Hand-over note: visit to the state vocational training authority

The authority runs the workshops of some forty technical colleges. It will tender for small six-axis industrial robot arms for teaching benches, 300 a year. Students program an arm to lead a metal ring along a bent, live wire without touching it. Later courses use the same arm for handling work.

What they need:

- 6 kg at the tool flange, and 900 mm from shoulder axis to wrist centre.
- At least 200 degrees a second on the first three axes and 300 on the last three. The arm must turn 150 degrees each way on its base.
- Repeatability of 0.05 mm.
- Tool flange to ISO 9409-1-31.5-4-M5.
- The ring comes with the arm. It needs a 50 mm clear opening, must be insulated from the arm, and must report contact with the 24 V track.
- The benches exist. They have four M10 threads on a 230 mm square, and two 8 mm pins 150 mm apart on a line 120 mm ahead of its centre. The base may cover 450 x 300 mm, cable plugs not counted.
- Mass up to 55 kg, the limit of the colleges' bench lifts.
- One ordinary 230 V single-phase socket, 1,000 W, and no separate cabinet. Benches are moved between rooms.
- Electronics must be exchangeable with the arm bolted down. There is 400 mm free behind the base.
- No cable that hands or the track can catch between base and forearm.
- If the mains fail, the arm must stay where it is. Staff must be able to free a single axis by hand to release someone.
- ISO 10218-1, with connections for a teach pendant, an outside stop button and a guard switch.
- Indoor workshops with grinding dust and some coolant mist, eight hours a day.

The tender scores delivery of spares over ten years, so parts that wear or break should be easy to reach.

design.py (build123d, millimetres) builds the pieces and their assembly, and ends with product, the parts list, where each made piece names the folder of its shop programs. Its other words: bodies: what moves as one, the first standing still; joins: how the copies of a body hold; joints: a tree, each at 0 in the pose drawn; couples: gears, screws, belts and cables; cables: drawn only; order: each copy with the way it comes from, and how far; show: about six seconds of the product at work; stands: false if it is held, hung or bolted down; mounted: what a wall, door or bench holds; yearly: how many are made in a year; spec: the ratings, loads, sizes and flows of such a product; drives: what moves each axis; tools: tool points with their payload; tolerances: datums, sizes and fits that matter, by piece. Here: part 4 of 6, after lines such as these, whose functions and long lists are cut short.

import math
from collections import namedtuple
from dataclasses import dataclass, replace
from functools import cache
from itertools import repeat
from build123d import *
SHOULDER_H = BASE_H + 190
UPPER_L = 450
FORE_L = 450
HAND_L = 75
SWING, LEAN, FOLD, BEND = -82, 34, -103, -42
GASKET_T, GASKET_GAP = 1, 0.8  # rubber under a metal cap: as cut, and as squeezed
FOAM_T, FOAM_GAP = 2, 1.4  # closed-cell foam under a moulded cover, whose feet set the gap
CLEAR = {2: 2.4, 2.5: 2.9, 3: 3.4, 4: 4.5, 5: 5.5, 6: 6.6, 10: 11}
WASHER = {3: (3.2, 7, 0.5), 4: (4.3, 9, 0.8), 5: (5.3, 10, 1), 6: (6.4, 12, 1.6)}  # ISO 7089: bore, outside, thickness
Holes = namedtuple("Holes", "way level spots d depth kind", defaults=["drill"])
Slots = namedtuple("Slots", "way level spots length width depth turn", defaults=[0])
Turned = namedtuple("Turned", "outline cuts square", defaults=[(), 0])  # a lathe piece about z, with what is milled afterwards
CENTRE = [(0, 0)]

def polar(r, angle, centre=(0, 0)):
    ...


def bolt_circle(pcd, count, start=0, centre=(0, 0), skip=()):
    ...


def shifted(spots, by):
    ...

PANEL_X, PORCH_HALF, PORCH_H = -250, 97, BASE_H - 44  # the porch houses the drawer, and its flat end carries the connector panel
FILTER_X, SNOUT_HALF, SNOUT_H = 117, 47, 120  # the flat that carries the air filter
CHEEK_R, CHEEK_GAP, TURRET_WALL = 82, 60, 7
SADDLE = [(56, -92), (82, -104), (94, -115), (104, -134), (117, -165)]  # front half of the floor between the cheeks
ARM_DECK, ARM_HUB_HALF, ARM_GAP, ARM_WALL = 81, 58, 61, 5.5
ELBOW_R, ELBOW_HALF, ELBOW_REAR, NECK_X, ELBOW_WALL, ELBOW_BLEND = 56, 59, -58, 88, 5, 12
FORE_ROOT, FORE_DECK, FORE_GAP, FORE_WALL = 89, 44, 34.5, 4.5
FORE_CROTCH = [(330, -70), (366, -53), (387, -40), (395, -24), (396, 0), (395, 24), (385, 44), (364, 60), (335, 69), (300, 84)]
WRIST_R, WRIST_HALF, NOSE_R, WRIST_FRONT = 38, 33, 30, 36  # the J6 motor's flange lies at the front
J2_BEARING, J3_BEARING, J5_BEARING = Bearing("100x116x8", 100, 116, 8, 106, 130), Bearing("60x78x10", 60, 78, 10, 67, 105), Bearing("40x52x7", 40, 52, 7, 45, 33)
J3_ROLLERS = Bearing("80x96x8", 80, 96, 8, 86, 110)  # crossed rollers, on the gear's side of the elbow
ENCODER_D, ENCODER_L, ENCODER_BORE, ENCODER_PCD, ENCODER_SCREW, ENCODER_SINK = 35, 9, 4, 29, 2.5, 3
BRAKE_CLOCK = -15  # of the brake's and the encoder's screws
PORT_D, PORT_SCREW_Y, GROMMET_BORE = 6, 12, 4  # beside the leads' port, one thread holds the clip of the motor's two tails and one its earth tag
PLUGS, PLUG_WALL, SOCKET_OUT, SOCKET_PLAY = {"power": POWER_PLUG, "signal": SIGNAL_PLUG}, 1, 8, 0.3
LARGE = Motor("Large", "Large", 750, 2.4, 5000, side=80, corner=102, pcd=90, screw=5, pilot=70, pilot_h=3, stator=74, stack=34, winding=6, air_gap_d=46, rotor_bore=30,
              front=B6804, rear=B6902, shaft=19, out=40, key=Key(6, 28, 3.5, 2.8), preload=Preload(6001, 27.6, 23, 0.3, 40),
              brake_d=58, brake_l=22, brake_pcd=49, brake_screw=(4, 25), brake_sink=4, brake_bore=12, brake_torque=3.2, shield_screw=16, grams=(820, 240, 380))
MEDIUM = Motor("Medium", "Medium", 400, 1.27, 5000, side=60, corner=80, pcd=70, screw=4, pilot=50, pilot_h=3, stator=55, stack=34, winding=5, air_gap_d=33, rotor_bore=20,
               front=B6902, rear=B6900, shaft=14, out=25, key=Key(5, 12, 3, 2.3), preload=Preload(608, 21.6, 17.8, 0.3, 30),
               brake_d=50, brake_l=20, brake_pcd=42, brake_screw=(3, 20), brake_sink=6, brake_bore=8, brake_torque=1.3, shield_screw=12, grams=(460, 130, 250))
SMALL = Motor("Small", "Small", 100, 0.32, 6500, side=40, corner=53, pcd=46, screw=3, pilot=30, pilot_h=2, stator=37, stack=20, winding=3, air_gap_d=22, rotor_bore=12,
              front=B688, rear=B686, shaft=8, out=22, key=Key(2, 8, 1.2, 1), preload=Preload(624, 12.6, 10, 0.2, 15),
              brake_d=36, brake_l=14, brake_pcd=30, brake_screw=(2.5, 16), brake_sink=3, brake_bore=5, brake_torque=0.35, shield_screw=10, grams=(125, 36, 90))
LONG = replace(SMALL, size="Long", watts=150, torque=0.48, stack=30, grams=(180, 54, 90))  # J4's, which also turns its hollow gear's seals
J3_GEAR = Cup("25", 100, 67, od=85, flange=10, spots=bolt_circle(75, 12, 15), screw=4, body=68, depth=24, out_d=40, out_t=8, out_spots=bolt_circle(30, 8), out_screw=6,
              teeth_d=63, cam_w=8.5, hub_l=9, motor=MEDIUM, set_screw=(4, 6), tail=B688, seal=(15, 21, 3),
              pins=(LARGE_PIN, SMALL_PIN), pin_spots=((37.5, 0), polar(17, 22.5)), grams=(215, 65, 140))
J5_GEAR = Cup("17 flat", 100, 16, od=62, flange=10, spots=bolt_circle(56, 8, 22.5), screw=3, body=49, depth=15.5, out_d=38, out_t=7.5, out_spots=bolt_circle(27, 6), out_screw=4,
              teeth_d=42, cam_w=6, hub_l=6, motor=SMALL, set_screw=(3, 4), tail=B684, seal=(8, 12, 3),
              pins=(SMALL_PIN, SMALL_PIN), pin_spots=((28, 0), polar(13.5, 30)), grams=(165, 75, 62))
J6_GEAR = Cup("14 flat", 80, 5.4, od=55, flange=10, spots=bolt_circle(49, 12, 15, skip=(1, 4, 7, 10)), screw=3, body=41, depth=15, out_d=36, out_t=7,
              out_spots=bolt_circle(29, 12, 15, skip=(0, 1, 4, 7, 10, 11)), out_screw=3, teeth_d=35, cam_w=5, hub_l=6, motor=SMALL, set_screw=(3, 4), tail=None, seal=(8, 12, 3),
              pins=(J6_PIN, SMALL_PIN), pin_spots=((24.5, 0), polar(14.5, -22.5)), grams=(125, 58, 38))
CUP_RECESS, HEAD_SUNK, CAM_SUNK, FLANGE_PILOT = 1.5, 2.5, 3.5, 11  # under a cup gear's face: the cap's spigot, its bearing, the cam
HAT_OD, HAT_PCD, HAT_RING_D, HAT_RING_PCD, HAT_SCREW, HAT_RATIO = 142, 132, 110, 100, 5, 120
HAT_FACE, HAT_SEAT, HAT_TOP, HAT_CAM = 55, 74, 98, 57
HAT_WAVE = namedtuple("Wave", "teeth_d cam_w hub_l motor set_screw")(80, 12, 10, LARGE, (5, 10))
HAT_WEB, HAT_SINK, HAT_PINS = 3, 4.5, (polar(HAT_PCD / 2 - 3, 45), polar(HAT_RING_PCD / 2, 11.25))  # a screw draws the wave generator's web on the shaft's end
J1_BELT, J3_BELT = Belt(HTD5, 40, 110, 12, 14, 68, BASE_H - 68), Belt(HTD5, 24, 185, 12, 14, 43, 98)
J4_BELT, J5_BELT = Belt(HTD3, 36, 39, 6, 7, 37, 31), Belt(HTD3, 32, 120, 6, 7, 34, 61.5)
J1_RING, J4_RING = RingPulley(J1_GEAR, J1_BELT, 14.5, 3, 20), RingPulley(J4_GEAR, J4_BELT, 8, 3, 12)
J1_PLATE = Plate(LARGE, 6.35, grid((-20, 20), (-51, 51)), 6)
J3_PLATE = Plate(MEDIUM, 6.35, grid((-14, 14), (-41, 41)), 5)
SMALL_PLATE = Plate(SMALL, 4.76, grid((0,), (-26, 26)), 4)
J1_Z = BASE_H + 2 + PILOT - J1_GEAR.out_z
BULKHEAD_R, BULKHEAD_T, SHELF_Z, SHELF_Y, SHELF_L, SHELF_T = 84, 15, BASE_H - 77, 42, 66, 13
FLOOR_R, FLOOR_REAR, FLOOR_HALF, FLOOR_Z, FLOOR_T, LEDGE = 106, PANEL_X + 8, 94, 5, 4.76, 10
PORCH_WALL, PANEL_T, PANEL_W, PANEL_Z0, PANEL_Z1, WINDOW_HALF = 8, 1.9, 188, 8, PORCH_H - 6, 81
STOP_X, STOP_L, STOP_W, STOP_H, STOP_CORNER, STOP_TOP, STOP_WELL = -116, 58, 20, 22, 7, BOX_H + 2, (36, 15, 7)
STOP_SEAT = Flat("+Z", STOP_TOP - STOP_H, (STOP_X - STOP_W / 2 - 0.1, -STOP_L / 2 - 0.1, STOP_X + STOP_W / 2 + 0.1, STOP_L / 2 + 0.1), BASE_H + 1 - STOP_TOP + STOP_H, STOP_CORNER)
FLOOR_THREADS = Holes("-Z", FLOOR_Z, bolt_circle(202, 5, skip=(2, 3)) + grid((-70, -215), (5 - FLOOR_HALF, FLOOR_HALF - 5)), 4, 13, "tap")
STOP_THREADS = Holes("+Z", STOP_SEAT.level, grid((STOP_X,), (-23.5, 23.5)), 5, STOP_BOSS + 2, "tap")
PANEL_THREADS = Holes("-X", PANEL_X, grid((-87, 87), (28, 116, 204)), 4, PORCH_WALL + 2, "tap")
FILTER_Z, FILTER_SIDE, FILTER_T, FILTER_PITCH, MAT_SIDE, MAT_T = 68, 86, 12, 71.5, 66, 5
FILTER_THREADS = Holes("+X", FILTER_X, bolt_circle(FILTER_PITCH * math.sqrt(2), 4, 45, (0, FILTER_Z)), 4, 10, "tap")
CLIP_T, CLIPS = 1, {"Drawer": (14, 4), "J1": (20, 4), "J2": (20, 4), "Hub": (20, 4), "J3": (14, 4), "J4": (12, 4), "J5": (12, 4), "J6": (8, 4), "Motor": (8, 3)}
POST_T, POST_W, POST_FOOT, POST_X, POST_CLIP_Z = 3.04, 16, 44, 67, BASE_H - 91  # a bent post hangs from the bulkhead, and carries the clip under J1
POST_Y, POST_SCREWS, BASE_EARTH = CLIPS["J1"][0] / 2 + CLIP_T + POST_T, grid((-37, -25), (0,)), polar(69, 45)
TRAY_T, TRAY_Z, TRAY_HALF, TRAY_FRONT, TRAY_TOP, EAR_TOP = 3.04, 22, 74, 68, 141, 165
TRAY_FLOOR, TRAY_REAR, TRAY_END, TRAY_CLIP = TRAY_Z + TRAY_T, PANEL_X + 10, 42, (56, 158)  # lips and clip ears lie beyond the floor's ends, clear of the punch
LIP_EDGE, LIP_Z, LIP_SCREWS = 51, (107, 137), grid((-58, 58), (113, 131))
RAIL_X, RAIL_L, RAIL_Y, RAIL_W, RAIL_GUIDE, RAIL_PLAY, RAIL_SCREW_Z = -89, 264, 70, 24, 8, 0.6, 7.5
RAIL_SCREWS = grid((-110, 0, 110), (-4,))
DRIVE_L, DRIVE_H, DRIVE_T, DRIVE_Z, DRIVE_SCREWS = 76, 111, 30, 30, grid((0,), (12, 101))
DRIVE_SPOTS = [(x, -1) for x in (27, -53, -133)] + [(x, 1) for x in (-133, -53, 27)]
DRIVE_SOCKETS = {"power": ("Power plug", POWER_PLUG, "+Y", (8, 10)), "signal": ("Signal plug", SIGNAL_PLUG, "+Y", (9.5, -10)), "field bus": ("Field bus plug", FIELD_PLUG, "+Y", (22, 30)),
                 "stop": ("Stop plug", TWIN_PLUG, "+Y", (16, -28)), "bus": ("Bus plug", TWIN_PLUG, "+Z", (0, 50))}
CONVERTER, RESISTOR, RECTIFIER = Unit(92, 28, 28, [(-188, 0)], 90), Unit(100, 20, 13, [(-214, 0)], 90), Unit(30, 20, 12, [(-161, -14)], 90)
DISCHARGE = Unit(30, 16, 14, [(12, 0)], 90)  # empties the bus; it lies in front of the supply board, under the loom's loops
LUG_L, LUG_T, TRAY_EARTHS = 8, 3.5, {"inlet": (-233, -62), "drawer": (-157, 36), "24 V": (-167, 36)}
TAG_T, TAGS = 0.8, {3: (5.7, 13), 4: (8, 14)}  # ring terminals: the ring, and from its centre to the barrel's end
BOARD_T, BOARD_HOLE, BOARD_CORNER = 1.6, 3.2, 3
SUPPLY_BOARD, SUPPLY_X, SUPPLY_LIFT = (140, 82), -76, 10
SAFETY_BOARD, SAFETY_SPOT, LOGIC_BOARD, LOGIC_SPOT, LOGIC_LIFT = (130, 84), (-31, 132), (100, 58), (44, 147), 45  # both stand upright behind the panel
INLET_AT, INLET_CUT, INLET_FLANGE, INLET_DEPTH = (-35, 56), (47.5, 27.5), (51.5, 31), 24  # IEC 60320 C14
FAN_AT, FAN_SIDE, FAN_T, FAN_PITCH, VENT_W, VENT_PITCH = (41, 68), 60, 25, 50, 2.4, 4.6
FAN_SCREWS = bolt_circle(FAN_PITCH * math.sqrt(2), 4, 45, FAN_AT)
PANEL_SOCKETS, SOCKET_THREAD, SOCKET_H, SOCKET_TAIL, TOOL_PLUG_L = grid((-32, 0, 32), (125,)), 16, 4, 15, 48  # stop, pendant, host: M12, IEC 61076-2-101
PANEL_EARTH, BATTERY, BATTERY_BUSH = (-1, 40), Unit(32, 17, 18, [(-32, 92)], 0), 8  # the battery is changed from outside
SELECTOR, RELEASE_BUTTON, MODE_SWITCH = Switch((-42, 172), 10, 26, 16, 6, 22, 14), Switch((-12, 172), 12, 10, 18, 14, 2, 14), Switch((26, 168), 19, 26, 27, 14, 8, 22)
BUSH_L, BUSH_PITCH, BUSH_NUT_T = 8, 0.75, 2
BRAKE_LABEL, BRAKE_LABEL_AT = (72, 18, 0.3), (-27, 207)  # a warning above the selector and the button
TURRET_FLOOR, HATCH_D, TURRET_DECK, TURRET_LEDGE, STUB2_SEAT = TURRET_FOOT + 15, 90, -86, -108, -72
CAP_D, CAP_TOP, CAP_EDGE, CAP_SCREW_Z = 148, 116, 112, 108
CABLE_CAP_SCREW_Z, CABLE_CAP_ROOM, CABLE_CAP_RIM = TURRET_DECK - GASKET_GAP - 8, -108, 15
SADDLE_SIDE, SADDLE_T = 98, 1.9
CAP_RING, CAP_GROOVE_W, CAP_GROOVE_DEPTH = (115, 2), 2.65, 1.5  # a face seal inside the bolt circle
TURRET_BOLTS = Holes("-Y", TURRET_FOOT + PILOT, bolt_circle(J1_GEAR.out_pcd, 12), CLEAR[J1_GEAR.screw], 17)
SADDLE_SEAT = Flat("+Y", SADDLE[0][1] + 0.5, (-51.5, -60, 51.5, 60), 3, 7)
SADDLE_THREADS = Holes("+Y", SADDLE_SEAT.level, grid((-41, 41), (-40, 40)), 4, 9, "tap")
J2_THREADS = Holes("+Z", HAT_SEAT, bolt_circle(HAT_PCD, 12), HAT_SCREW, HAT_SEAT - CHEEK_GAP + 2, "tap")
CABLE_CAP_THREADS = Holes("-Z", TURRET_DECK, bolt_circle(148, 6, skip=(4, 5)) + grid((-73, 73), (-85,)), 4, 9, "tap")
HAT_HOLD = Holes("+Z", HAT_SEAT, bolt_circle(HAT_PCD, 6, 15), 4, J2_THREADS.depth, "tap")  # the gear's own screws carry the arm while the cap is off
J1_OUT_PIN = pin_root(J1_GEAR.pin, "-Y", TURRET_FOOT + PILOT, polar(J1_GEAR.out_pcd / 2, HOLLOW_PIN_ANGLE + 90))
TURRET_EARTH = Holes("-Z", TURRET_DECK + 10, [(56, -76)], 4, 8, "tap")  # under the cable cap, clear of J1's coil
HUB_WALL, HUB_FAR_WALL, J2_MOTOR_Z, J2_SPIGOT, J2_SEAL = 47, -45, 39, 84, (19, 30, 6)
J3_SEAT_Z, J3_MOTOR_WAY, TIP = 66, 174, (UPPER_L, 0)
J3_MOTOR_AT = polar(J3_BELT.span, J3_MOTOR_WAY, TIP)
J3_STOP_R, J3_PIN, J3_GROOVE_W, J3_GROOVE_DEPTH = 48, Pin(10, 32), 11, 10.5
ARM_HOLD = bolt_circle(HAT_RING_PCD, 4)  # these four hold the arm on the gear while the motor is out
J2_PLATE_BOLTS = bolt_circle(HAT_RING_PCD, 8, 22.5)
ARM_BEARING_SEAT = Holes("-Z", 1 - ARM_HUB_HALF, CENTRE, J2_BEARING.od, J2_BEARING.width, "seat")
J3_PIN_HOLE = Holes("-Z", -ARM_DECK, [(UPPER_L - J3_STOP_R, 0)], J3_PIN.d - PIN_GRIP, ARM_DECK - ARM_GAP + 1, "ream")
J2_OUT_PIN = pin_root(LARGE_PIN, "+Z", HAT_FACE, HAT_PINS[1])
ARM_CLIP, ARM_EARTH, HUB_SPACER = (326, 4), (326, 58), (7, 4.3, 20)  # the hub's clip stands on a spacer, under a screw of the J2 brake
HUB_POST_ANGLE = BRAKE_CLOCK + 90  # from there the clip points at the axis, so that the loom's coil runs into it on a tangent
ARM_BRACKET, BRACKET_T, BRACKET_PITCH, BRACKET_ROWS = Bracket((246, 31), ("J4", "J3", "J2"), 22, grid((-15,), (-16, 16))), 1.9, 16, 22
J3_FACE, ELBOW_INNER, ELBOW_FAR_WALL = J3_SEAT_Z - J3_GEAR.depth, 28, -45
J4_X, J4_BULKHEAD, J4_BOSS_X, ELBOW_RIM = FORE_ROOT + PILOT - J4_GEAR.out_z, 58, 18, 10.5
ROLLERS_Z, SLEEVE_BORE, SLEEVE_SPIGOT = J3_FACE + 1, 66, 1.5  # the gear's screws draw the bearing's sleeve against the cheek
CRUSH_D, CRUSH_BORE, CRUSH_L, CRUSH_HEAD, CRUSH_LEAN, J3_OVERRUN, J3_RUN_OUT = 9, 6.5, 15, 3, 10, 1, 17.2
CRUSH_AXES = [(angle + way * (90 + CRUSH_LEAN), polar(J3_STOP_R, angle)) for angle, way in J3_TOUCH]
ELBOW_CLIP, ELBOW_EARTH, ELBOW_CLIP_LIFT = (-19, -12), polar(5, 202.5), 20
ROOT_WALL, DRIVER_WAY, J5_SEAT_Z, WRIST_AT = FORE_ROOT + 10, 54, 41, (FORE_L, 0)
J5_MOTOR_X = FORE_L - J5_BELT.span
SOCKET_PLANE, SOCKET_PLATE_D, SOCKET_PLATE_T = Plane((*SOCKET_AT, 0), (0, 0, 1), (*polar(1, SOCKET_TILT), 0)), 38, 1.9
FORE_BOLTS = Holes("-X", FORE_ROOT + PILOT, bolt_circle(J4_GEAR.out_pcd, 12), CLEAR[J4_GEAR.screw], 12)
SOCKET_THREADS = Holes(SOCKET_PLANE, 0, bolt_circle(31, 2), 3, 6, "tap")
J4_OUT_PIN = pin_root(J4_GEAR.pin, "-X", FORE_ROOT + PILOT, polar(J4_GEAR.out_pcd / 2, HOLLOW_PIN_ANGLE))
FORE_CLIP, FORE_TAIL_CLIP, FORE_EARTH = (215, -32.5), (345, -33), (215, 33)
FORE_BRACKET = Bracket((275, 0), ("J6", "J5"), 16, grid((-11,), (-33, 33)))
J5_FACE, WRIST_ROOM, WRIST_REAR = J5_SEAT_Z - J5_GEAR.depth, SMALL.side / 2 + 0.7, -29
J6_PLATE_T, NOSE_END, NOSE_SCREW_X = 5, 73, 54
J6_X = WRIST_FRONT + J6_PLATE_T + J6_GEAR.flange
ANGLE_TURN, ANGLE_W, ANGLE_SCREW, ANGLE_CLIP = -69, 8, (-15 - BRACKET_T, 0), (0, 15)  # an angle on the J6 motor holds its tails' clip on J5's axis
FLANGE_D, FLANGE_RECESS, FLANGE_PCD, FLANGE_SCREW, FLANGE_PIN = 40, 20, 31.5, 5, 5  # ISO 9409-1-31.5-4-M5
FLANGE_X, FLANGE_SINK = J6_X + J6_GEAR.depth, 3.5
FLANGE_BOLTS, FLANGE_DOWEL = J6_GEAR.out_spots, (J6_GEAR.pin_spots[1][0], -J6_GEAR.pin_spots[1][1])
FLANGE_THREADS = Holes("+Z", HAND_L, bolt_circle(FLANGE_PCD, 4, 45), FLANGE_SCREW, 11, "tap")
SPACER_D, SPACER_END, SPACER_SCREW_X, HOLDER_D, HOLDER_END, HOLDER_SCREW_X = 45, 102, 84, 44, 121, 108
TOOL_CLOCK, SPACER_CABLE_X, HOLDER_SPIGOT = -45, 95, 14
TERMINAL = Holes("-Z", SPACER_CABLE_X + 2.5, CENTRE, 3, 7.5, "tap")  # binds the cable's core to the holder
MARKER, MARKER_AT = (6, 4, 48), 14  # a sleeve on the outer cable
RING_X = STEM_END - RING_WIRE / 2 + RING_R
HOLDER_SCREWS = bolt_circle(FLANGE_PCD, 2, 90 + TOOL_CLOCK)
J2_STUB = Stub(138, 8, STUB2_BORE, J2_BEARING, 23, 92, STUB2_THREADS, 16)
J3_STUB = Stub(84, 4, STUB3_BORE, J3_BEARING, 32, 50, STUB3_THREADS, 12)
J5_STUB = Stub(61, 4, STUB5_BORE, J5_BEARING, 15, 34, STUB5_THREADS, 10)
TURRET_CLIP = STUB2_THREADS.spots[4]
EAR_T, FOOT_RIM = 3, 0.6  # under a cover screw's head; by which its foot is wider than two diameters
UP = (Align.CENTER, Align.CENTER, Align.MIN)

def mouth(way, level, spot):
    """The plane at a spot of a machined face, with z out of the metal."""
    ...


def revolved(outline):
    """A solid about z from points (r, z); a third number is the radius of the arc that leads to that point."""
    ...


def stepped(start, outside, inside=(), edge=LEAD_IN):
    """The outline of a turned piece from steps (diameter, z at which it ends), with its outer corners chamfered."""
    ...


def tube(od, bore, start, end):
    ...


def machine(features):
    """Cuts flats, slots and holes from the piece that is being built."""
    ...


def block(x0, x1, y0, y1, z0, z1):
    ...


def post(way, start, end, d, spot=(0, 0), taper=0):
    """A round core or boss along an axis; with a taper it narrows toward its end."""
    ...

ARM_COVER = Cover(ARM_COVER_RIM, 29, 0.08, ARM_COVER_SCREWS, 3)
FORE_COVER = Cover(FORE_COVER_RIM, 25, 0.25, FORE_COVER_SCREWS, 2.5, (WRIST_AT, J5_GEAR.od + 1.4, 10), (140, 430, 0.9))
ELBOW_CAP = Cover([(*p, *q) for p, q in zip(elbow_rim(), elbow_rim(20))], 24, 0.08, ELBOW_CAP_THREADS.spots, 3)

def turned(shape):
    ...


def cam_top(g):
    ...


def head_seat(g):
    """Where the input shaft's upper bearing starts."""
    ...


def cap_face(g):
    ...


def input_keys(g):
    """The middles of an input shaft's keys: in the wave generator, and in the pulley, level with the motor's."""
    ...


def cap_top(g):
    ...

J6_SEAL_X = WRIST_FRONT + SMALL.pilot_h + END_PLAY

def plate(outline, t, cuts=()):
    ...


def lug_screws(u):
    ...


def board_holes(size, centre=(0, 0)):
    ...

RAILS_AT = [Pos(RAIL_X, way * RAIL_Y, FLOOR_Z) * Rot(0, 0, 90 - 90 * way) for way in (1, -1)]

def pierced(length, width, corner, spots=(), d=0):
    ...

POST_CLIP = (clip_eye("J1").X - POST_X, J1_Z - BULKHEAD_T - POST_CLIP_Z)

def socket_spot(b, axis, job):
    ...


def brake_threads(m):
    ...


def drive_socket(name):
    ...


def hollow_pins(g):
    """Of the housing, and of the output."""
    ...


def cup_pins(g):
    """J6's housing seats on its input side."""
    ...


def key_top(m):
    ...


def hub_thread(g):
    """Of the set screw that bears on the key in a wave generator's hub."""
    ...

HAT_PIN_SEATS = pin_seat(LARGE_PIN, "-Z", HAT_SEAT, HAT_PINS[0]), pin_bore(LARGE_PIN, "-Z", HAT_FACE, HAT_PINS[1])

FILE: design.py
def earth_terminal(d):
    ring, length = TAGS[d]
    with BuildPart() as tag:
        add([post("Z", 0, TAG_T, ring), block(0, 8, -d / 2, d / 2, 0, TAG_T), block(7, length, -d / 2, d / 2, 0, d)])
        machine([Holes("+Z", 1, CENTRE, WASHER[d][0], 1)])
    return tag.part


def rotary_switch(s):
    """Its body lies behind the panel, whose outside is z = 0."""
    return revolved(stepped(-PANEL_T - s.depth, [(s.body, -PANEL_T), (s.bush, BUSH_L - PANEL_T), (s.head, s.high)]))


def key_switch():
    with BuildPart() as switch:
        add(rotary_switch(MODE_SWITCH))
        machine([Slots("+Z", MODE_SWITCH.high, CENTRE, 8, 2, 16, 90)])
    return switch.part


def filter_cover():
    """It lies on z = 0 over the mat, with y up; its louvres shed what falls on them."""
    with BuildPart() as cover:
        extrude(pierced(FILTER_SIDE, FILTER_SIDE, 5, shifted(FILTER_THREADS.spots, (0, -FILTER_Z)), CLEAR[4]), FILTER_T)
        extrude(pierced(MAT_SIDE, MAT_SIDE, 5), FILTER_T, mode=Mode.SUBTRACT)
        with BuildSketch(Plane.YZ), GridLocations(6, 1, 11, 1):
            Polygon((1.8, MAT_T), (3.2, MAT_T), (-1.8, FILTER_T), (-3.2, FILTER_T), align=None)
        extrude(amount=MAT_SIDE / 2, both=True)
    return cover.part


def filter_mat():
    return plate(pierced(MAT_SIDE, MAT_SIDE, 5), MAT_T)


def release_button():
    s = RELEASE_BUTTON
    return revolved(stepped(-s.depth, [(s.body, -BUSH_L), (s.bush, 0), (s.head, s.high)]))


def mains_inlet():
    """Its flange lies on z = 0, and the cord comes from +z."""
    with BuildPart() as inlet:
        extrude(pierced(*INLET_FLANGE, 2), 3)
        extrude(pierced(INLET_CUT[0] - 0.4, INLET_CUT[1] - 0.4, 2.3), -INLET_DEPTH)
        with BuildSketch(Plane.XY.offset(3)):
            with Locations((-13.5, 0)):
                Polygon((-8.3, -12.3), (3.3, -12.3), (8.3, -7.3), (8.3, 7.3), (3.3, 12.3), (-8.3, 12.3), align=None)
        extrude(amount=-16.5, mode=Mode.SUBTRACT)
        with Locations((-15.5, -7, -14), (-15.5, 7, -14), (-11.5, 0, -14)):
            Box(4, 2, 15.5, align=UP)
        add([block(-3.5, 4, -12, 12, 3, 4), block(8, 20, -9, 9, 3, 6)])  # fuse drawer and rocker
        with BuildSketch(Plane.YZ):  # snaps
            Polygon((INLET_CUT[1] / 2 + 0.6, -PANEL_T - 0.1), (-INLET_CUT[1] / 2 - 0.6, -PANEL_T - 0.1), (0.5 - INLET_CUT[1] / 2, -9), (INLET_CUT[1] / 2 - 0.5, -9), align=None)
        extrude(amount=4, both=True)
    return inlet.part


def fan():
    with BuildPart() as unit:
        extrude(pierced(FAN_SIDE, FAN_SIDE, 4, [(x - FAN_AT[0], y - FAN_AT[1]) for x, y in FAN_SCREWS], 4.3), FAN_T)
        add(tube(FAN_SIDE - 3, 26, 0, FAN_T), mode=Mode.SUBTRACT)
        with Locations((0, 0, 1)), PolarLocations(21, 4, 45):
            Box(17, 3, 2)
        with Locations((0, 0, FAN_T / 2 + 1)), PolarLocations(19, 7):
            Box(16, 14, 1, rotation=(50, 0, 0))
    return unit.part


SOCKET_FEMALE = Holes("+Z", SOCKET_H, CENTRE, 12, 8)


def panel_socket():
    return turned(Turned(stepped(-SOCKET_TAIL, [(13, -9), (SOCKET_THREAD, 0), (20, SOCKET_H)]), [SOCKET_FEMALE]))


def tool_plug():
    return revolved([(0, -7), (6, -7), (6, 0), (7.5, 0), (7.5, 5), (9.5, 6), (9.5, 18), (7.5, 30), (4, TOOL_PLUG_L), (0, TOOL_PLUG_L)])


# ---------------------------------------------------------------- where the links stand
POSE = {"J1": SWING, "J2": -LEAN, "J3": FOLD, "J4": 0, "J5": BEND, "J6": 0}
BASE = Location()
TURRET = Rot(0, 0, SWING) * Pos(0, 0, SHOULDER_H) * Rot(90, 0, 0)
ARM = TURRET * Rot(0, 0, 90 - LEAN)
ELBOW = ARM * Pos(UPPER_L, 0, 0) * Rot(0, 0, FOLD)
WRIST = ELBOW * Pos(FORE_L, 0, 0) * Rot(0, 0, BEND)
HAND = WRIST * Plane.YZ.location
TOOL = HAND * Rot(0, 0, TOOL_CLOCK)
FLIP = Rot(180, 0, 0)
PANEL = Plane.YZ.offset(PANEL_X - PANEL_T).location
TOOL_SOCKET = ELBOW * SOCKET_PLANE.offset(SOCKET_PLATE_T).location
TOOL_LOOP = [(TOOL_SOCKET * Pos(0, 0, 80)).position, (ELBOW * Pos(345, 132, 0)).position]  # the outer cable's run over the forearm

# Each motor's size, link and flange, and the quarter turns that put its port where the tails leave.
MOTOR_AT = {
    "J1": (LARGE, "base", Pos(-J1_BELT.span, 0, SHELF_Z - J1_PLATE.t), 0),
    "J2": (LARGE, "upper arm", ARM * Pos(0, 0, J2_MOTOR_Z), 1),
    "J3": (MEDIUM, "upper arm", ARM * Pos(*J3_MOTOR_AT, ARM_DECK) * Rot(0, 0, J3_MOTOR_WAY - 180), 2),
    "J4": (LONG, "elbow", ELBOW * mouth("+X", J4_BOSS_X - SMALL_PLATE.t, (J4_BELT.span, 0)).location * Rot(0, 0, 180), 0),
    "J5": (SMALL, "forearm", ELBOW * Pos(J5_MOTOR_X, 0, FORE_DECK), 2),
    "J6": (SMALL, "wrist", HAND * Pos(0, 0, WRIST_FRONT), 3),
}


def on_face(frame, way, level, spot, turn):
    return frame * mouth(way, level, spot).location * Rot(0, 0, turn)


POST = Plane((POST_X, POST_Y, J1_Z - BULKHEAD_T), (0, 1, 0), (0, 0, -1)).location
HUB_POST = on_face(ARM, "-Z", J2_MOTOR_Z + LARGE.back - LARGE.brake_l + LARGE.brake_sink, polar(LARGE.brake_pcd / 2, HUB_POST_ANGLE), 0)
WALLS = {way: Plane((0, way * TRAY_HALF, 0), (way, 0, 0), (0, -way, 0)).location for way in (-1, 1)}  # the tray's, from inside, with y up
DRIVES_AT = [WALLS[way] * Pos(way * x, DRIVE_Z) for x, way in DRIVE_SPOTS]
BRACKETS = {"upper arm": (ARM_BRACKET, ARM * Pos(*ARM_BRACKET.at, -ARM_DECK - BRACKET_T)), "forearm": (FORE_BRACKET, ELBOW * Pos(*FORE_BRACKET.at, -FORE_DECK - BRACKET_T))}
CLIP_AT = {
    "J1": ("base", on_face(POST, "-X", -POST_T, POST_CLIP, 180)),
    "J2": ("turret", on_face(TURRET, "-Z", STUB2_SEAT - J2_STUB.t, TURRET_CLIP, 0)),
    "Hub": ("upper arm", HUB_POST * Pos(0, 0, HUB_SPACER[2]) * Rot(0, 0, 180 - HUB_POST_ANGLE)),
    "J3": ("upper arm", on_face(ARM, "-Z", -ARM_DECK, ARM_CLIP, 90)),
    "J4": ("elbow", on_face(ELBOW, "-Z", ELBOW_INNER - ELBOW_CLIP_LIFT, ELBOW_CLIP, -90)),
    "J5": ("forearm", on_face(ELBOW, "+Z", -FORE_DECK - CLIP_T, FORE_CLIP, 90)),
    "J6": ("forearm", on_face(ELBOW, "-Z", -FORE_DECK, FORE_TAIL_CLIP, -90)),
}
EARTHS = {
    **{name: ("base", on_face(BASE, "+Z", TRAY_FLOOR, TRAY_EARTHS[name], turn)) for name, turn in (("inlet", 90), ("drawer", -90), ("24 V", -90))},
    "base": ("base", on_face(BASE, "-Z", J1_Z - BULKHEAD_T, BASE_EARTH, 45)),
    "turret": ("turret", on_face(TURRET, "-Z", TURRET_EARTH.level, TURRET_EARTH.spots[0], 180)),
    "upper arm": ("upper arm", on_face(ARM, "-Z", -ARM_DECK, ARM_EARTH, 45)),
    "elbow": ("elbow", on_face(ELBOW, "-Z", ELBOW_INNER, ELBOW_EARTH, 180)),
    "forearm": ("forearm", on_face(ELBOW, "-Z", -FORE_DECK, FORE_EARTH, 0)),
}

# ---------------------------------------------------------------- assembly
PLACES, BODIES, JOINS, COUPLES, ORDER, DRIVEN_BY, SPINDLES = {}, {"base": []}, [], [], [], {}, []


def point(frame, local=(0, 0, 0)):
    return (frame * Pos(local)).position


def heading(frame, local=(0, 0, 1)):
    return point(frame, local) - point(frame)


def listed(vector):
    return [round(v, 5) for v in vector]


def place(piece, body, at):
    """Sets a further copy of a piece on a body, and gives its name."""
    PLACES.setdefault(piece, []).append(at)
    BODIES.setdefault(body, []).append(f"{piece}-{len(PLACES[piece])}")
    return BODIES[body][-1]


class Bench:
    """Steps of assembly, on the robot or on a unit that is built aside. A move leads outward, in the piece's frame; a plain number is along z."""

    def __init__(self, name=None):
        self.name, self.steps = name, [] if name else ORDER

    def put(self, copies, frame, *moves):
        path = [heading(frame, move if isinstance(move, tuple) else (0, 0, move)) for move in moves]
        way = {"from": listed(path[0].normalized()), "travel": round(path[0].length)} if len(path) == 1 else {"path": [listed(move) for move in path]} if path else {}
        self.steps.append({"put": copies, **way})

    def fit(self, piece, body, at, *moves, **joins):
        copy = place(piece, body, at)
        self.put([copy], at, *moves)
        JOINS.extend([copy, other, how] for how, other in joins.items())
        return copy

    def take(self, unit, frame, *moves):
        ORDER.append({"group": unit.name, "steps": unit.steps})
        self.put(["@" + unit.name], frame, *moves)

    def screws(self, kind, d, length, body, frame, way, level, spots, travel=0, washers=False):
        seats = [frame * mouth(way, level, spot).location for spot in spots]
        if washers:
            self.put([place(f"Washer M{d}", body, seat) for seat in seats], seats[0], travel or 20)
            seats = [seat * Pos(0, 0, WASHER[d][2]) for seat in seats]
        self.put([place(f"{kind} screw M{d}x{length}", body, seat) for seat in seats], seats[0], travel or length + 40)

    def pin(self, kind, h, part, body, frame):
        """Pressed to the floor of its hole, with x toward the joint's axis."""
        seat, centre = (mouth(h.way, h.level, spot).offset(-h.depth) for spot in h.spots + CENTRE)
        self.fit(f"{kind} pin {round(h.d)}x{2 * h.depth:g}", body, frame * Plane(seat.origin, centre.origin - seat.origin, seat.z_dir).location, 20, press=part)

    def key(self, m, body, frame, z):
        self.fit(f"{m.frame} key", body, frame * mouth("+X", m.shaft / 2 - m.key.shaft, (0, z)).location * Rot(0, 0, 90), 10, press=BODIES[body][0])

    def nuts(self, d, body, frame, way, level, spots):
        seats = [frame * mouth(way, level, spot).location for spot in spots]
        self.put([place(f"Nut M{d}", body, seat) for seat in seats], seats[0], 12)

    def earth(self, name, travel=40, length=5):
        """A tag with a screw of its own, on bare metal."""
        body, at = EARTHS[name]
        self.fit("Earth terminal", body, at, travel)
        self.screws("Cap", 4, length, body, at, "+Z", TAG_T, CENTRE, travel)

    def clip(self, kind, length, travel=50, where=None):
        """With a negative travel the screw comes from the flat side."""
        body, at = where or CLIP_AT[kind]
        self.fit(f"{kind} cable clip", body, at, travel)
        self.screws("Cap", CLIPS[kind][1], length, body, at, *(("+Z", CLIP_T) if travel > 0 else ("-Z", 0)), CENTRE, abs(travel))

    def bearing(self, b, at, move, inner_body, outer_body):
        rings = [place(f"Bearing {b.name} inner ring", inner_body, at), place(f"Bearing {b.name} outer ring", outer_body, at)]
        self.put(rings, at, move)
        return rings


def seated(rings, shaft, **housing):
    """The inner ring is pressed on; the outer one is bonded where it locates the shaft, and floats in an H7 bore elsewhere."""
    JOINS.append([rings[0], shaft, "press"])
    JOINS.extend([rings[1], other, how] for how, other in housing.items())


def motor_frame(axis):
    return MOTOR_AT[axis][2] * Rot(0, 0, 90 * MOTOR_AT[axis][3])


def port_frame(axis):
    m = MOTOR_AT[axis][0]
    return motor_frame(axis) * mouth("+X", m.side / 2, (0, m.port_z)).location


def build_motor(axis):
    """The servo motor with its brake and encoder."""
    m, link, at, spin = *MOTOR_AT[axis][:2], motor_frame(axis), f"{axis} rotor"
    motor, core = Bench(f"{axis} motor"), Bench(f"{axis} motor rotor")
    aft = at * Pos(0, 0, (m.back - SMALL.back) * (m is LONG))  # the long motor has the small one's end shield and brake
    shaft = core.fit(f"{m.size} motor shaft", spin, at)
    magnets = core.fit(f"{m.size} motor rotor", spin, at, -100, glue=shaft)
    front = core.bearing(m.front, at * Pos(0, 0, -m.front.width), 60, spin, link)
    rear = core.bearing(m.rear, at * Pos(0, 0, m.room_end - m.rear.width), -60, spin, link)
    housing = motor.fit(f"{m.size} motor housing", link, at)
    windings = motor.fit(f"{m.size} motor stator", link, at, -70, glue=housing)
    motor.take(core, at, -110)
    motor.fit(f"{m.frame} wave washer", link, at * Pos(0, 0, m.rear_seat), -50)
    motor.fit(f"{m.frame} end shield", link, aft, -50)
    seated(front, shaft, glue=housing)
    seated(rear, shaft)
    motor.screws("Cap", m.screw, m.shield_screw, link, at, "-Z", m.back, bolt_circle(m.pcd, 4, 45))
    motor.put([place(f"{m.frame} brake body", link, aft), place(f"{m.frame} brake disc", spin, aft)], at, -45)
    tail = at * Pos(0, 0, m.back - m.brake_l)
    motor.screws("Cap", *m.brake_screw, link, tail, "-Z", m.brake_sink, bolt_circle(m.brake_pcd, 3, BRAKE_CLOCK, skip=(0,) * (axis == "J2")))
    encoder = [place("Encoder housing", link, tail), place("Encoder disc", spin, tail)]
    motor.put(encoder, at, -20)
    JOINS.append([encoder[1], shaft, "glue"])
    motor.screws("Cap", ENCODER_SCREW, 10, link, tail, "-Z", ENCODER_SINK - ENCODER_L, brake_threads(m).spots)
    motor.fit("Grommet", link, port_frame(axis), 10, press=housing)
    DRIVEN_BY[axis] = [windings, magnets]
    SPINDLES.append((spin, link, at))
    return motor


WRIST_ANGLE = port_frame("J6") * Pos(-PORT_SCREW_Y, 0) * Rot(0, 0, ANGLE_TURN) * Pos(-ANGLE_SCREW[0], 0)


def tail_clip(axis):
    """The tails leave it toward -y."""
    return on_face(WRIST_ANGLE, "-X", -BRACKET_T, ANGLE_CLIP, 0) if axis == "J6" else port_frame(axis) * Pos(-PORT_SCREW_Y, 0) * Rot(0, 0, -90)


def fit_tails(bench, axis, travel=20):
    """The power tail's earth core has a tag on the housing, and a clip holds both tails."""
    link, at = MOTOR_AT[axis][1], port_frame(axis)
    bench.fit("Motor earth terminal", link, at * Pos(PORT_SCREW_Y, 0) * Rot(0, 0, -90), travel)
    bench.screws("Cap", 3, 5, link, at, "+Z", TAG_T, [(PORT_SCREW_Y, 0)])
    if axis != "J6":
        return bench.clip("Motor", 5, travel, (link, tail_clip(axis)))
    angle = Bench("J6 tails' clip on its angle")
    angle.fit("Wrist clip angle", link, WRIST_ANGLE)
    angle.clip("Motor", 6, 20, (link, tail_clip(axis)))
    angle.nuts(3, link, WRIST_ANGLE, "+X", 0, [ANGLE_CLIP])
    bench.take(angle, at, 2, (1.5, -1, 0), travel)
    bench.screws("Cap", 3, 6, link, WRIST_ANGLE, "+Z", BRACKET_T, [ANGLE_SCREW])


def socket_frame(axis, job):
    link, (b, at) = next(item for item in BRACKETS.items() if axis in item[1][0].axes)
    return link, at * mouth("+X", SOCKET_OUT, socket_spot(b, axis, job)).location


def fit_bracket(link):
    (b, at), unit = BRACKETS[link], Bench(f"sockets of the {link}")
    bracket = unit.fit(f"{link.capitalize()} socket bracket", link, at)
    sockets = {(axis, job): unit.fit(f"{job.capitalize()} socket", *socket_frame(axis, job), -20, snap=bracket) for job in PLUGS for axis in b.axes}
    ROBOT.take(unit, at, (16, 0, 0), -70)
    ROBOT.screws("Cap", 4, 8, link, at, "-Z", 0, b.screws)
    for (axis, job), socket in sockets.items():
        ROBOT.fit(f"{job.capitalize()} plug", *socket_frame(axis, job), 11, (0, -60, 0), snap=socket)


def fit_pulley(bench, axis, belt, body, at, move):
    m = MOTOR_AT[axis][0]
    wheel, length = bench.fit(f"{axis} pulley", body, at, move), 10 if m is LARGE else 6
    bench.screws("Set", m.screw, length, body, at, "+X", key_top(m) + length, CENTRE)
    return wheel


def fit_wave_generator(bench, axis, g, body, at, **joins):
    wave = bench.fit(f"{axis} wave generator", body, at, 50, **joins)
    bench.screws("Set", *g.set_screw, body, at, "+X", key_top(g.motor) + g.set_screw[1], hub_thread(g).spots)
    return wave


def reduction(axis, follower, ratio, wave, flexspline):
    COUPLES.append({"follows": follower, "drive": axis, "ratio": ratio, "between": [wave, flexspline], "unit": True})


def belt_motor(axis, p, belt, height):
    """The motor on its sliding plate, with its pulley."""
    m, link, at, _ = MOTOR_AT[axis]
    motor = build_motor(axis)
    fit_tails(motor, axis)
    motor.fit("Small motor plate" if p is SMALL_PLATE else f"{axis} motor plate", link, at, 50)
    motor.screws("Countersunk", m.screw, m.shield_screw, link, at, "+Z", p.t, bolt_circle(m.pcd, 4, 45))
    motor.key(m, f"{axis} rotor", motor_frame(axis), m.key_z)
    return motor, fit_pulley(motor, axis, belt, f"{axis} rotor", motor_frame(axis) * Pos(0, 0, height), 45)


def tighten_belt(axis, p, side, screw_l, band, wheels):
    link, at = MOTOR_AT[axis][1:3]
    ROBOT.screws("Cap", p.screw, screw_l, link, at, side, p.t * (side == "+Z"), p.slots, 210 if axis == "J1" else 130, washers=True)
    COUPLES.append({"follows": f"{axis} rotor", "drive": f"{axis} input", "between": wheels, "belt": band})


def fit_hollow_drive(axis, ring, p, next_link, at, height, screw_l, plate_screw_l, travel):
    """The gear with its ring pulley; then the belt slides on to that, and the motor's pulley into the belt."""
    g, link, spin, gear = ring.gear, MOTOR_AT[axis][1], f"{axis} input", Bench(f"{axis} gear")
    out = at * Rot(0, 0, POSE[axis])
    parts = [place(f"{axis} reducer housing", link, at), place(f"{axis} flexspline", next_link, out), place(f"{axis} wave generator", spin, at)]
    gear.put(parts, at)
    gear.pin("Dowel", hollow_pins(g)[0], parts[0], link, at)
    driven = gear.fit(f"{axis} ring pulley", spin, at * Pos(0, 0, g.in_z), -20)
    gear.screws("Cap", g.in_screw, ring.screw_l, spin, at, "-Z", g.in_z - ring.length, bolt_circle(g.in_pcd, 6))
    ROBOT.take(gear, at, 90)
    ROBOT.screws("Cap", g.screw, screw_l, link, at, "+Z", g.flange, bolt_circle(g.pcd, 12))
    SPINDLES.append((spin, link, at))
    reduction(axis, spin, -g.ratio, parts[2], parts[1])
    motor, wheel = belt_motor(axis, p, ring.belt, height)
    band = ROBOT.fit(f"{axis} belt", link, MOTOR_AT[axis][2] * Pos(0, 0, height), -travel)
    ROBOT.take(motor, MOTOR_AT[axis][2], -travel)
    tighten_belt(axis, p, "-Z", plate_screw_l, band, [wheel, driven])


def take_gear(axis, names, seats, bodies, frames, travel, pins=("Dowel", "Diamond")):
    """A gear's housing and output, with the pins that are pressed into them."""
    gear = Bench(f"{axis} gear")
    parts = [place(f"{axis} {name}", body, frame) for name, body, frame in zip(names, bodies, frames)]
    gear.put(parts, frames[0])
    for pin in zip(pins, seats, parts, bodies, frames):
        gear.pin(*pin)
    ROBOT.take(gear, frames[0], travel)
    return parts


def fit_cup_input(axis, g, next_link, at, spun, flexspline, *screw):
    """A belt-driven cup gear's input shaft and sealed cap. The wave generator is bonded against its thrust."""
    m, link, spin, core, lid = g.motor, MOTOR_AT[axis][1], f"{axis} input", Bench(f"{axis} input shaft"), Bench(f"{axis} input cap with its seal")
    shaft = core.fit(f"{axis} input shaft", spin, spun)
    core.key(m, spin, spun, input_keys(g)[0])
    wave = fit_wave_generator(core, axis, g, spin, spun * Pos(0, 0, cam_top(g)) * FLIP, glue=shaft)
    tail = core.bearing(g.tail, at * Pos(0, 0, g.out_t - g.depth - g.tail.width), -20, spin, next_link)
    head = core.bearing(m.front, at * Pos(0, 0, head_seat(g)), 40, spin, link)
    ROBOT.take(core, at, 60)
    cap = lid.fit(f"{axis} input cap", link, at)
    lid.fit(f"{m.frame} shaft seal", link, at * Pos(0, 0, cap_top(g)) * FLIP, -15, press=cap)
    ROBOT.take(lid, at, 40)
    seated(tail, shaft)
    seated(head, shaft, glue=cap)
    ROBOT.screws(*screw, link, at, "+Z", cap_face(g), g.spots)
    ROBOT.key(m, spin, spun, input_keys(g)[1])
    SPINDLES.append((spin, link, at))
    reduction(axis, spin, -g.ratio, wave, flexspline)


def fit_side_drive(axis, p, belt, height, spun, screw_l, moves):
    """The motor; then the belt slides on to its pulley, and the gear's pulley into the belt."""
    link, at = MOTOR_AT[axis][1:3]
    motor, wheel = belt_motor(axis, p, belt, height)
    ROBOT.take(motor, at, *moves)
    band = ROBOT.fit(f"{axis} belt", link, at * Pos(0, 0, height), 40)
    tighten_belt(axis, p, "+Z", screw_l, band, [wheel, fit_pulley(ROBOT, axis, belt, f"{axis} input", spun * FLIP, -45)])


def fit_stub(axis, s, link, frame):
    copy = ROBOT.fit(f"{axis} bearing stub", link, frame * Pos(*s.bore.spots[0], s.bore.level), -70)
    ROBOT.screws("Cap", s.threads.d, s.screw_l, link, frame, "-Z", s.bore.level - s.t, [spot for spot in s.threads.spots if spot != TURRET_CLIP])
    return copy


def fit_cover(piece, gasket, cover, link, deck, gasket_at=Location()):
    ROBOT.put([place(gasket, link, deck * gasket_at)], deck, 40)
    ROBOT.fit(piece, link, deck * Pos(0, 0, FOAM_GAP), 40)
    ROBOT.screws("Cover", cover.screw, 10, link, deck, "+Z", FOAM_GAP + EAR_T, cover.spots)


def build_j1():
    ROBOT.fit("Base", "base", BASE)
    gear_at, stop_at = Pos(0, 0, J1_Z), Pos(STOP_X, 0, STOP_SEAT.level)
    fit_hollow_drive("J1", J1_RING, J1_PLATE, "turret", gear_at, J1_BELT.level - SHELF_Z + J1_PLATE.t, 20, 20, 240)
    hanger = Bench("loom post with its clip")
    hanger.fit("Loom post", "base", POST)
    hanger.clip("J1", 8)
    hanger.nuts(4, "base", POST, "+X", 0, [POST_CLIP])
    ROBOT.take(hanger, POST, 250)
    ROBOT.screws("Cap", 4, 12, "base", POST, "+Z", POST_T, POST_SCREWS, 250)
    ROBOT.earth("base", 250, 8)
    bumper = Bench("J1 stop")
    stop = bumper.fit("J1 stop block", "base", stop_at)
    bumper.fit("J1 stop pin", "base", stop_at, -60, press=stop)
    ROBOT.take(bumper, BASE, 40)
    ROBOT.screws("Button", 5, 30, "base", BASE, "+Z", STOP_TOP, STOP_THREADS.spots)
    unit = Bench("turret with its tube")
    turret = unit.fit("Turret", "turret", TURRET)
    unit.pin("Diamond", J1_OUT_PIN, turret, "turret", TURRET)
    unit.fit("J1 cable tube", "turret", gear_at, -30, press=turret)
    (x0, y0), (x1, y1) = SADDLE[:2]
    for way in (1, -1):
        facet = Plane((way * (x0 + x1) / 2, (y0 + y1) / 2, 0), (0, 0, way), (way * (y0 - y1), x1 - x0, 0))
        unit.fit("J2 buffer", "turret", TURRET * facet.location, 220, glue=turret)
    ROBOT.take(unit, BASE, 110)
    ROBOT.screws("Cap", 5, 20, "turret", TURRET, "+Y", TURRET_FLOOR, TURRET_BOLTS.spots, 280)
    ROBOT.fit("Saddle plate", "turret", TURRET * mouth("+Y", SADDLE_SEAT.level, (0, 0)).location, 180)
    ROBOT.screws("Button", 4, 8, "turret", TURRET, "+Y", SADDLE_SEAT.level + SADDLE_T, SADDLE_THREADS.spots, 190)


def build_j2():
    unit = Bench("upper arm with its pin")
    arm = unit.fit("Upper arm", "upper arm", ARM)
    unit.pin("Diamond", J2_OUT_PIN, arm, "upper arm", ARM)
    ROBOT.take(unit, ARM, (ARM_HUB_HALF - CHEEK_GAP) / 2, (180, 0, 0))
    parts = take_gear("J2", ("flexspline", "circular spline"), HAT_PIN_SEATS, ("turret", "upper arm"), (TURRET, ARM), 80, ("Dowel",))
    ROBOT.screws("Cap", HAT_HOLD.d, 30, "turret", TURRET, "+Z", HAT_TOP - HAT_SINK, HAT_HOLD.spots)
    ROBOT.screws("Cap", HAT_SCREW, 16, "upper arm", ARM, "-Z", HUB_WALL, ARM_HOLD, 180)
    motor = build_motor("J2")
    fit_tails(motor, "J2")
    flange = Bench("J2 motor plate with its seal")
    disc = flange.fit("J2 motor plate", "upper arm", ARM)
    flange.fit("J2 shaft seal", "upper arm", ARM * Pos(0, 0, J2_MOTOR_Z + 3.5), -20, press=disc)
    motor.take(flange, ARM, 50)
    motor.screws("Countersunk", 5, 16, "upper arm", ARM, "+Z", HUB_WALL, bolt_circle(LARGE.pcd, 4, 45))
    motor.key(LARGE, "J2 rotor", motor_frame("J2"), LARGE.key_z)
    wave = fit_wave_generator(motor, "J2", HAT_WAVE, "J2 rotor", motor_frame("J2") * Pos(0, 0, HAT_CAM - J2_MOTOR_Z))
    motor.screws("Cap", LARGE.screw, 16, "J2 rotor", motor_frame("J2"), "+Z", LARGE.out + HAT_WEB, CENTRE)
    ROBOT.take(motor, ARM, -200)
    ROBOT.screws("Cap", HAT_SCREW, 25, "upper arm", ARM, "-Z", J2_MOTOR_Z, J2_PLATE_BOLTS, 180)
    reduction("J2", "J2 rotor", HAT_RATIO, wave, parts[0])
    cap = Bench("gear cap with its O-ring")
    cap.fit("Shoulder gear cap", "turret", TURRET)
    cap.fit("Gear cap O-ring", "turret", TURRET * Pos(0, 0, HAT_TOP + CAP_GROOVE_DEPTH / 2), -10)
    ROBOT.take(cap, TURRET, 30)
    ROBOT.screws("Cap", HAT_SCREW, 45, "turret", TURRET, "+Z", CAP_SCREW_Z, J2_THREADS.spots)
    rings = ROBOT.bearing(J2_BEARING, ARM * Pos(0, 0, ARM_BEARING_SEAT.level), -70, "turret", "upper arm")
    seated(rings, fit_stub("J2", J2_STUB, "turret", TURRET))
    ROBOT.clip("J2", J2_STUB.screw_l)
    ROBOT.earth("turret")
    ROBOT.fit("Clip spacer", "upper arm", HUB_POST, 70)
    ROBOT.clip("Hub", 45, 70)


def build_j3():
    unit, carrier = Bench("elbow with its bearings"), Bench("J3 bearing on its sleeve")
    elbow = unit.fit("Elbow", "elbow", ELBOW)
    rings = unit.bearing(J3_BEARING, ELBOW * Pos(0, 0, -ELBOW_HALF), -20, "upper arm", "elbow")
    for angle, pin in CRUSH_AXES:
        lying = Pos(*polar(J3_PIN.d / 2, angle, pin), J3_GROOVE_DEPTH - ELBOW_HALF - CRUSH_D / 2) * Rot(0, 0, angle) * Rot(0, 90, 0)
        unit.fit("J3 buffer", "elbow", ELBOW * lying, (20, 0, 0), glue=elbow)
    sleeve = carrier.fit("J3 bearing sleeve", "upper arm", ARM * Pos(*TIP))
    inner, outer = carrier.bearing(J3_ROLLERS, ELBOW * Pos(0, 0, ROLLERS_Z), -20, "upper arm", "elbow")
    JOINS.extend([[inner, sleeve, "glue"], [outer, elbow, "glue"]])
    unit.take(carrier, ELBOW, 30)
    ROBOT.take(unit, ARM, -SLEEVE_SPIGOT - 0.25, (150, 0, 0))
    gear_at = ARM * Pos(*TIP, J3_SEAT_Z)
    spun = gear_at * Rot(0, 0, J3_MOTOR_WAY)  # the pulley's set screw is reached between the belt's runs
    parts = take_gear("J3", ("circular spline", "flexspline"), cup_pins(J3_GEAR), ("upper arm", "elbow"), (gear_at, gear_at * Rot(0, 0, FOLD)), 70)
    ROBOT.fit("J3 clamp ring", "elbow", ELBOW * Pos(0, 0, J3_FACE), 60)
    ROBOT.screws("Cap", J3_GEAR.out_screw, 20, "elbow", ELBOW, "+Z", J3_FACE + J3_GEAR.out_t, J3_GEAR.out_spots, 70)
    fit_cup_input("J3", J3_GEAR, "elbow", gear_at, spun, parts[1], "Cap", 4, 30)
    ROBOT.earth("elbow", 130)
    seated(rings, fit_stub("J3", J3_STUB, "upper arm", ARM))
    ROBOT.fit("J3 stop pin", "upper arm", ARM * Pos(*J3_PIN_HOLE.spots[0], -ARM_DECK), -40, press="Upper arm-1")
    fit_side_drive("J3", J3_PLATE, J3_BELT, J3_BELT.level - ARM_DECK, spun * Pos(0, 0, J3_BELT.level - J3_SEAT_Z), 16, (28, (3.5, 0, 0), 100))
    fit_bracket("upper arm")
    ROBOT.clip("J3", 8)
    ROBOT.earth("upper arm")


def build_j4():
    gear_at = ELBOW * Plane.YZ.offset(J4_X).location
    fit_hollow_drive("J4", J4_RING, SMALL_PLATE, "forearm", gear_at, J4_BELT.level - J4_BOSS_X + SMALL_PLATE.t, 12, 12, 120)
    for piece, z in ((f"Standoff M4x{ELBOW_CLIP_LIFT}", -ELBOW_CLIP_LIFT), ("J4 cable clip", 0), ("Cap screw M4x5", CLIP_T)):  # through the J3 stub
        ROBOT.fit(piece, "elbow", CLIP_AT["J4"][1] * Pos(0, 0, z), 10, (4, 6, 0), 120)
    unit = Bench("forearm with its tube")
    forearm = unit.fit("Forearm", "forearm", ELBOW)
    unit.pin("Diamond", J4_OUT_PIN, forearm, "forearm", ELBOW)
    unit.fit("J4 cable tube", "forearm", gear_at, -30, press=forearm)
    ROBOT.take(unit, gear_at, 90)
    ROBOT.screws("Cap", 3, 12, "forearm", ELBOW, "+X", ROOT_WALL, FORE_BOLTS.spots, 410)
    ROBOT.fit("Blanking plug", "forearm", ELBOW * Plane.YZ.offset(FORE_CROTCH[4][0]).location, 110, press=forearm)


def build_j5():
    unit = Bench("wrist with its bearing")
    unit.fit("Wrist", "wrist", WRIST)
    rings = unit.bearing(J5_BEARING, WRIST * Pos(0, 0, -WRIST_HALF), -20, "forearm", "wrist")
    ROBOT.take(unit, ELBOW, (100, 0, 0))
    gear_at = ELBOW * Pos(*WRIST_AT, J5_SEAT_Z)
    spun = gear_at * Rot(0, 0, 180)
    parts = take_gear("J5", ("reducer housing", "flexspline"), cup_pins(J5_GEAR), ("forearm", "wrist"), (gear_at, gear_at * Rot(0, 0, BEND)), 70)
    fit_cup_input("J5", J5_GEAR, "wrist", gear_at, spun, parts[1], "Button", 3, 20)
    ROBOT.screws("Countersunk", 4, 10, "wrist", WRIST, "-Z", WRIST_ROOM, J5_GEAR.out_spots, 90)
    seated(rings, fit_stub("J5", J5_STUB, "forearm", ELBOW))
    fit_side_drive("J5", SMALL_PLATE, J5_BELT, J5_BELT.level - FORE_DECK, spun * Pos(0, 0, J5_BELT.level - J5_SEAT_Z), 12, (12, (3.5, 0, 0), 80))
    fit_bracket("forearm")
    ROBOT.clip("J5", 8, -50)
    ROBOT.clip("J6", 8)
    ROBOT.earth("forearm")

def build_j6():
    motor, flange = build_motor("J6"), Bench("J6 motor plate with its seal")
    disc = flange.fit("J6 motor plate", "wrist", HAND)
    flange.fit("Small shaft seal", "wrist", HAND * Pos(0, 0, J6_SEAL_X), -15, press=disc)
    motor.take(flange, HAND, 30)
    motor.screws("Countersunk", 3, 10, "wrist", HAND, "+Z", WRIST_FRONT + J6_PLATE_T, bolt_circle(SMALL.pcd, 4, 45))
    motor.key(SMALL, "J6 rotor", motor_frame("J6"), SMALL.key_z)
    wave = fit_wave_generator(motor, "J6", J6_GEAR, "J6 rotor", motor_frame("J6") * Pos(0, 0, J6_PLATE_T + CAM_SUNK), glue=BODIES["J6 rotor"][0])
    ROBOT.take(motor, HAND, 90)
    fit_tails(ROBOT, "J6", 50)
    parts = take_gear("J6", ("reducer housing", "flexspline"), cup_pins(J6_GEAR), ("wrist", "flange"), [frame * Pos(0, 0, J6_X) * FLIP for frame in (HAND, TOOL)], -40)
    reduction("J6", "J6 rotor", -J6_GEAR.ratio, wave, parts[1])
    ROBOT.fit("Wrist nose", "wrist", HAND, 40)
    ROBOT.screws("Cap", 3, 25, "wrist", HAND, "+Z", NOSE_SCREW_X, J6_GEAR.spots)
    ROBOT.fit("Tool flange", "flange", TOOL, 20)
    ROBOT.screws("Cap", 3, 10, "flange", TOOL, "+Z", HAND_L - FLANGE_SINK, FLANGE_BOLTS)


def build_tool():
    ROBOT.fit("Tool pin", "flange", TOOL * Pos(FLANGE_PCD / 2, 0, FLANGE_X), 20)
    ROBOT.fit("Tool spacer", "flange", TOOL, 20)
    ROBOT.screws("Cap", FLANGE_SCREW, 16, "flange", TOOL, "+Z", SPACER_SCREW_X, FLANGE_THREADS.spots)
    hoop = Bench("ring on its holder")
    holder = hoop.fit("Ring holder", "flange", HAND)
    hoop.fit("Wire ring", "flange", WRIST * Pos(RING_X, 0, 0), (20, 0, 0), braze=holder)
    hoop.screws("Cap", TERMINAL.d, 5, "flange", HAND, "-Z", TERMINAL.level, CENTRE, washers=True)
    ROBOT.take(hoop, HAND, 20)
    ROBOT.screws("Cap", 4, 16, "flange", HAND, "+Z", HOLDER_SCREW_X, HOLDER_SCREWS, 130)
    outlet = Bench("tool socket on its plate")
    outlet.fit("Socket plate", "forearm", TOOL_SOCKET * Pos(0, 0, -SOCKET_PLATE_T))
    outlet.fit("M12 socket", "forearm", TOOL_SOCKET, 20)
    outlet.fit("Socket nut", "forearm", TOOL_SOCKET * Pos(0, 0, -SOCKET_PLATE_T) * FLIP, 20)
    ROBOT.take(outlet, TOOL_SOCKET, 110)
    ROBOT.screws("Button", 3, 6, "forearm", TOOL_SOCKET, "+Z", 0, SOCKET_THREADS.spots, 110)
    ROBOT.fit("Tool plug", "forearm", TOOL_SOCKET * Pos(0, 0, SOCKET_H), 80)
    ROBOT.fit("Cable marker", "forearm", Plane(TOOL_LOOP[0], z_dir=TOOL_LOOP[1] - TOOL_LOOP[0]).offset(MARKER_AT).location, 60)


SUPPLY_AT = Pos(SUPPLY_X, 0, TRAY_FLOOR + SUPPLY_LIFT)
SAFETY_AT, CONTROLLER_AT = (PANEL * Pos(*spot, PANEL_T + LOGIC_LIFT) * Rot(0, 0, 90) for spot in (SAFETY_SPOT, LOGIC_SPOT))


def fit_board(bench, piece, size, at, lift, sheet):
    """On spacers, with a screw through the sheet and one through the board."""
    bench.put([place(f"Standoff M3x{lift}", "base", at * Pos(*spot, -lift)) for spot in board_holes(size)], at, 60)
    bench.screws("Button", 3, 8, "base", at, "-Z", -lift - sheet, board_holes(size))
    bench.fit(piece, "base", at, 280)
    bench.screws("Cap", 3, 6, "base", at, "+Z", BOARD_T, board_holes(size), 280)


def build_panel():
    back = Bench("connector panel")
    panel = back.fit("Connector panel", "base", PANEL)
    back.screws("Button", 4, 8, "base", PANEL, "-Z", 0, [PANEL_EARTH])
    back.fit("Earth terminal", "base", PANEL * Pos(*PANEL_EARTH, PANEL_T) * Rot(0, 0, 90), 30)
    back.nuts(4, "base", PANEL, "+Z", PANEL_T + TAG_T, [PANEL_EARTH])
    back.fit("Mains inlet", "base", on_face(PANEL, "-Z", 0, INLET_AT, 0), 40, snap=panel)
    back.fit("Fan", "base", PANEL * Pos(*FAN_AT, PANEL_T), 40)
    back.screws("Button", 4, 35, "base", PANEL, "-Z", 0, FAN_SCREWS)
    back.nuts(4, "base", PANEL, "+Z", PANEL_T + FAN_T, FAN_SCREWS)
    back.fit("Encoder battery", "base", on_face(PANEL, "-Z", 0, BATTERY.spots[0], 0), 30)
    back.screws("Cap", 3, 10, "base", PANEL, "-Z", -LUG_T, lug_screws(BATTERY))
    back.nuts(3, "base", PANEL, "+Z", PANEL_T, lug_screws(BATTERY))
    back.put([place("M12 socket", "base", PANEL * mouth("-Z", 0, spot).location) for spot in PANEL_SOCKETS], PANEL, -30)
    back.put([place("Socket nut", "base", PANEL * Pos(*spot, PANEL_T)) for spot in PANEL_SOCKETS], PANEL, 30)
    for piece, s, move, nut_z in (("Brake release button", RELEASE_BUTTON, 40, -PANEL_T - BUSH_NUT_T), ("Brake selector", SELECTOR, -40, 0), ("Mode switch", MODE_SWITCH, -40, 0)):
        at = on_face(PANEL, "-Z", 0, s.at, 0)
        back.fit(piece, "base", at, move)
        back.fit(f"Bush nut M{s.bush}", "base", at * Pos(0, 0, nut_z), -move)
    back.fit("Brake label", "base", on_face(PANEL, "-Z", 0, BRAKE_LABEL_AT, 0), 30, glue=panel)
    return back


def build_electrics():
    floor = Bench("bottom plate with the rails")
    floor.fit("Bottom plate", "base", Pos(0, 0, FLOOR_Z - FLOOR_T))
    for at in RAILS_AT:
        floor.fit("Drawer rail", "base", at, 30)
        floor.screws("Cap", 4, 12, "base", at, "+Z", RAIL_SCREW_Z, RAIL_SCREWS)
    ROBOT.take(floor, BASE, -50)
    ROBOT.screws("Countersunk", 4, 12, "base", BASE, "-Z", FLOOR_Z - FLOOR_T, FLOOR_THREADS.spots)

    drawer = Bench("drawer")
    drawer.fit("Drawer tray", "base", BASE)
    for name in TRAY_EARTHS:
        drawer.earth(name, 150, 8)
    drawer.nuts(4, "base", BASE, "-Z", TRAY_Z, TRAY_EARTHS.values())
    for piece, u in (("24 V converter", CONVERTER), ("Braking resistor", RESISTOR), ("Bridge rectifier", RECTIFIER), ("Discharge resistor", DISCHARGE)):
        drawer.fit(piece, "base", Pos(*u.spots[0], TRAY_FLOOR) * Rot(0, 0, u.turn), 150)
        drawer.screws("Cap", 3, 10, "base", BASE, "+Z", TRAY_FLOOR + LUG_T, lug_screws(u), 150)
        drawer.nuts(3, "base", BASE, "-Z", TRAY_Z, lug_screws(u))
    drawer.take(build_panel(), PANEL, -50)
    drawer.screws("Button", 4, 10, "base", PANEL, "-Z", 0, LIP_SCREWS)
    drawer.nuts(4, "base", PANEL, "+Z", PANEL_T + TRAY_T, LIP_SCREWS)
    fit_board(drawer, "Safety board", SAFETY_BOARD, SAFETY_AT, LOGIC_LIFT, PANEL_T)
    fit_board(drawer, "Controller board", LOGIC_BOARD, CONTROLLER_AT, LOGIC_LIFT, PANEL_T)
    fit_board(drawer, "Supply board", SUPPLY_BOARD, SUPPLY_AT, SUPPLY_LIFT, TRAY_T)
    for at in DRIVES_AT:
        drive = drawer.fit("Servo drive", "base", at, (0, 150, 0))
        drawer.screws("Button", 4, 8, "base", at, "-Z", -TRAY_T, DRIVE_SCREWS)
        for name, (plug, *_) in DRIVE_SOCKETS.items():
            drawer.fit(plug, "base", at * drive_socket(name), 12, snap=drive)
    for way, wall in WALLS.items():
        at = wall * Pos(way * TRAY_CLIP[0], TRAY_CLIP[1]) * Rot(0, 0, 90)
        drawer.screws("Button", 4, 8, "base", at, "-Z", -TRAY_T, CENTRE)
        drawer.fit("Drawer cable clip", "base", at, 20)
        drawer.nuts(4, "base", at, "+Z", CLIP_T, CENTRE)
    ROBOT.take(drawer, PANEL, PANEL_X - TRAY_FRONT - 10)
    ROBOT.screws("Button", 4, 8, "base", PANEL, "-Z", 0, PANEL_THREADS.spots)
    for piece in ("Filter mat", "Air filter cover"):
        ROBOT.fit(piece, "base", mouth("+X", FILTER_X, (0, FILTER_Z)).location, 30)
    ROBOT.screws("Button", 4, 20, "base", BASE, "+X", FILTER_X + FILTER_T, FILTER_THREADS.spots)


def close_covers():
    ROBOT.fit("Shoulder gasket", "turret", TURRET * Pos(0, 0, TURRET_DECK - GASKET_T), -40)
    ROBOT.fit("Shoulder cable cap", "turret", TURRET, -40)
    ROBOT.screws("Cap", 4, 16, "turret", TURRET, "-Z", CABLE_CAP_SCREW_Z, CABLE_CAP_THREADS.spots)
    fit_cover("Upper arm belt cover", "Upper arm gasket", ARM_COVER, "upper arm", ARM * Pos(0, 0, ARM_DECK))
    fit_cover("Upper arm cable cover", "Upper arm gasket", ARM_COVER._replace(spots=[(x, -y) for x, y in ARM_COVER.spots]), "upper arm",
              ARM * FLIP * Pos(0, 0, ARM_DECK), Pos(0, 0, FOAM_T) * FLIP)
    fit_cover("Elbow cap", "Elbow gasket", ELBOW_CAP, "elbow", ELBOW * mouth("-X", ELBOW_REAR, (0, 0)).location)
    for side in (ELBOW, ELBOW * FLIP):
        fit_cover("Forearm cover", "Forearm gasket", FORE_COVER, "forearm", side * Pos(0, 0, FORE_DECK))


ROBOT = Bench()
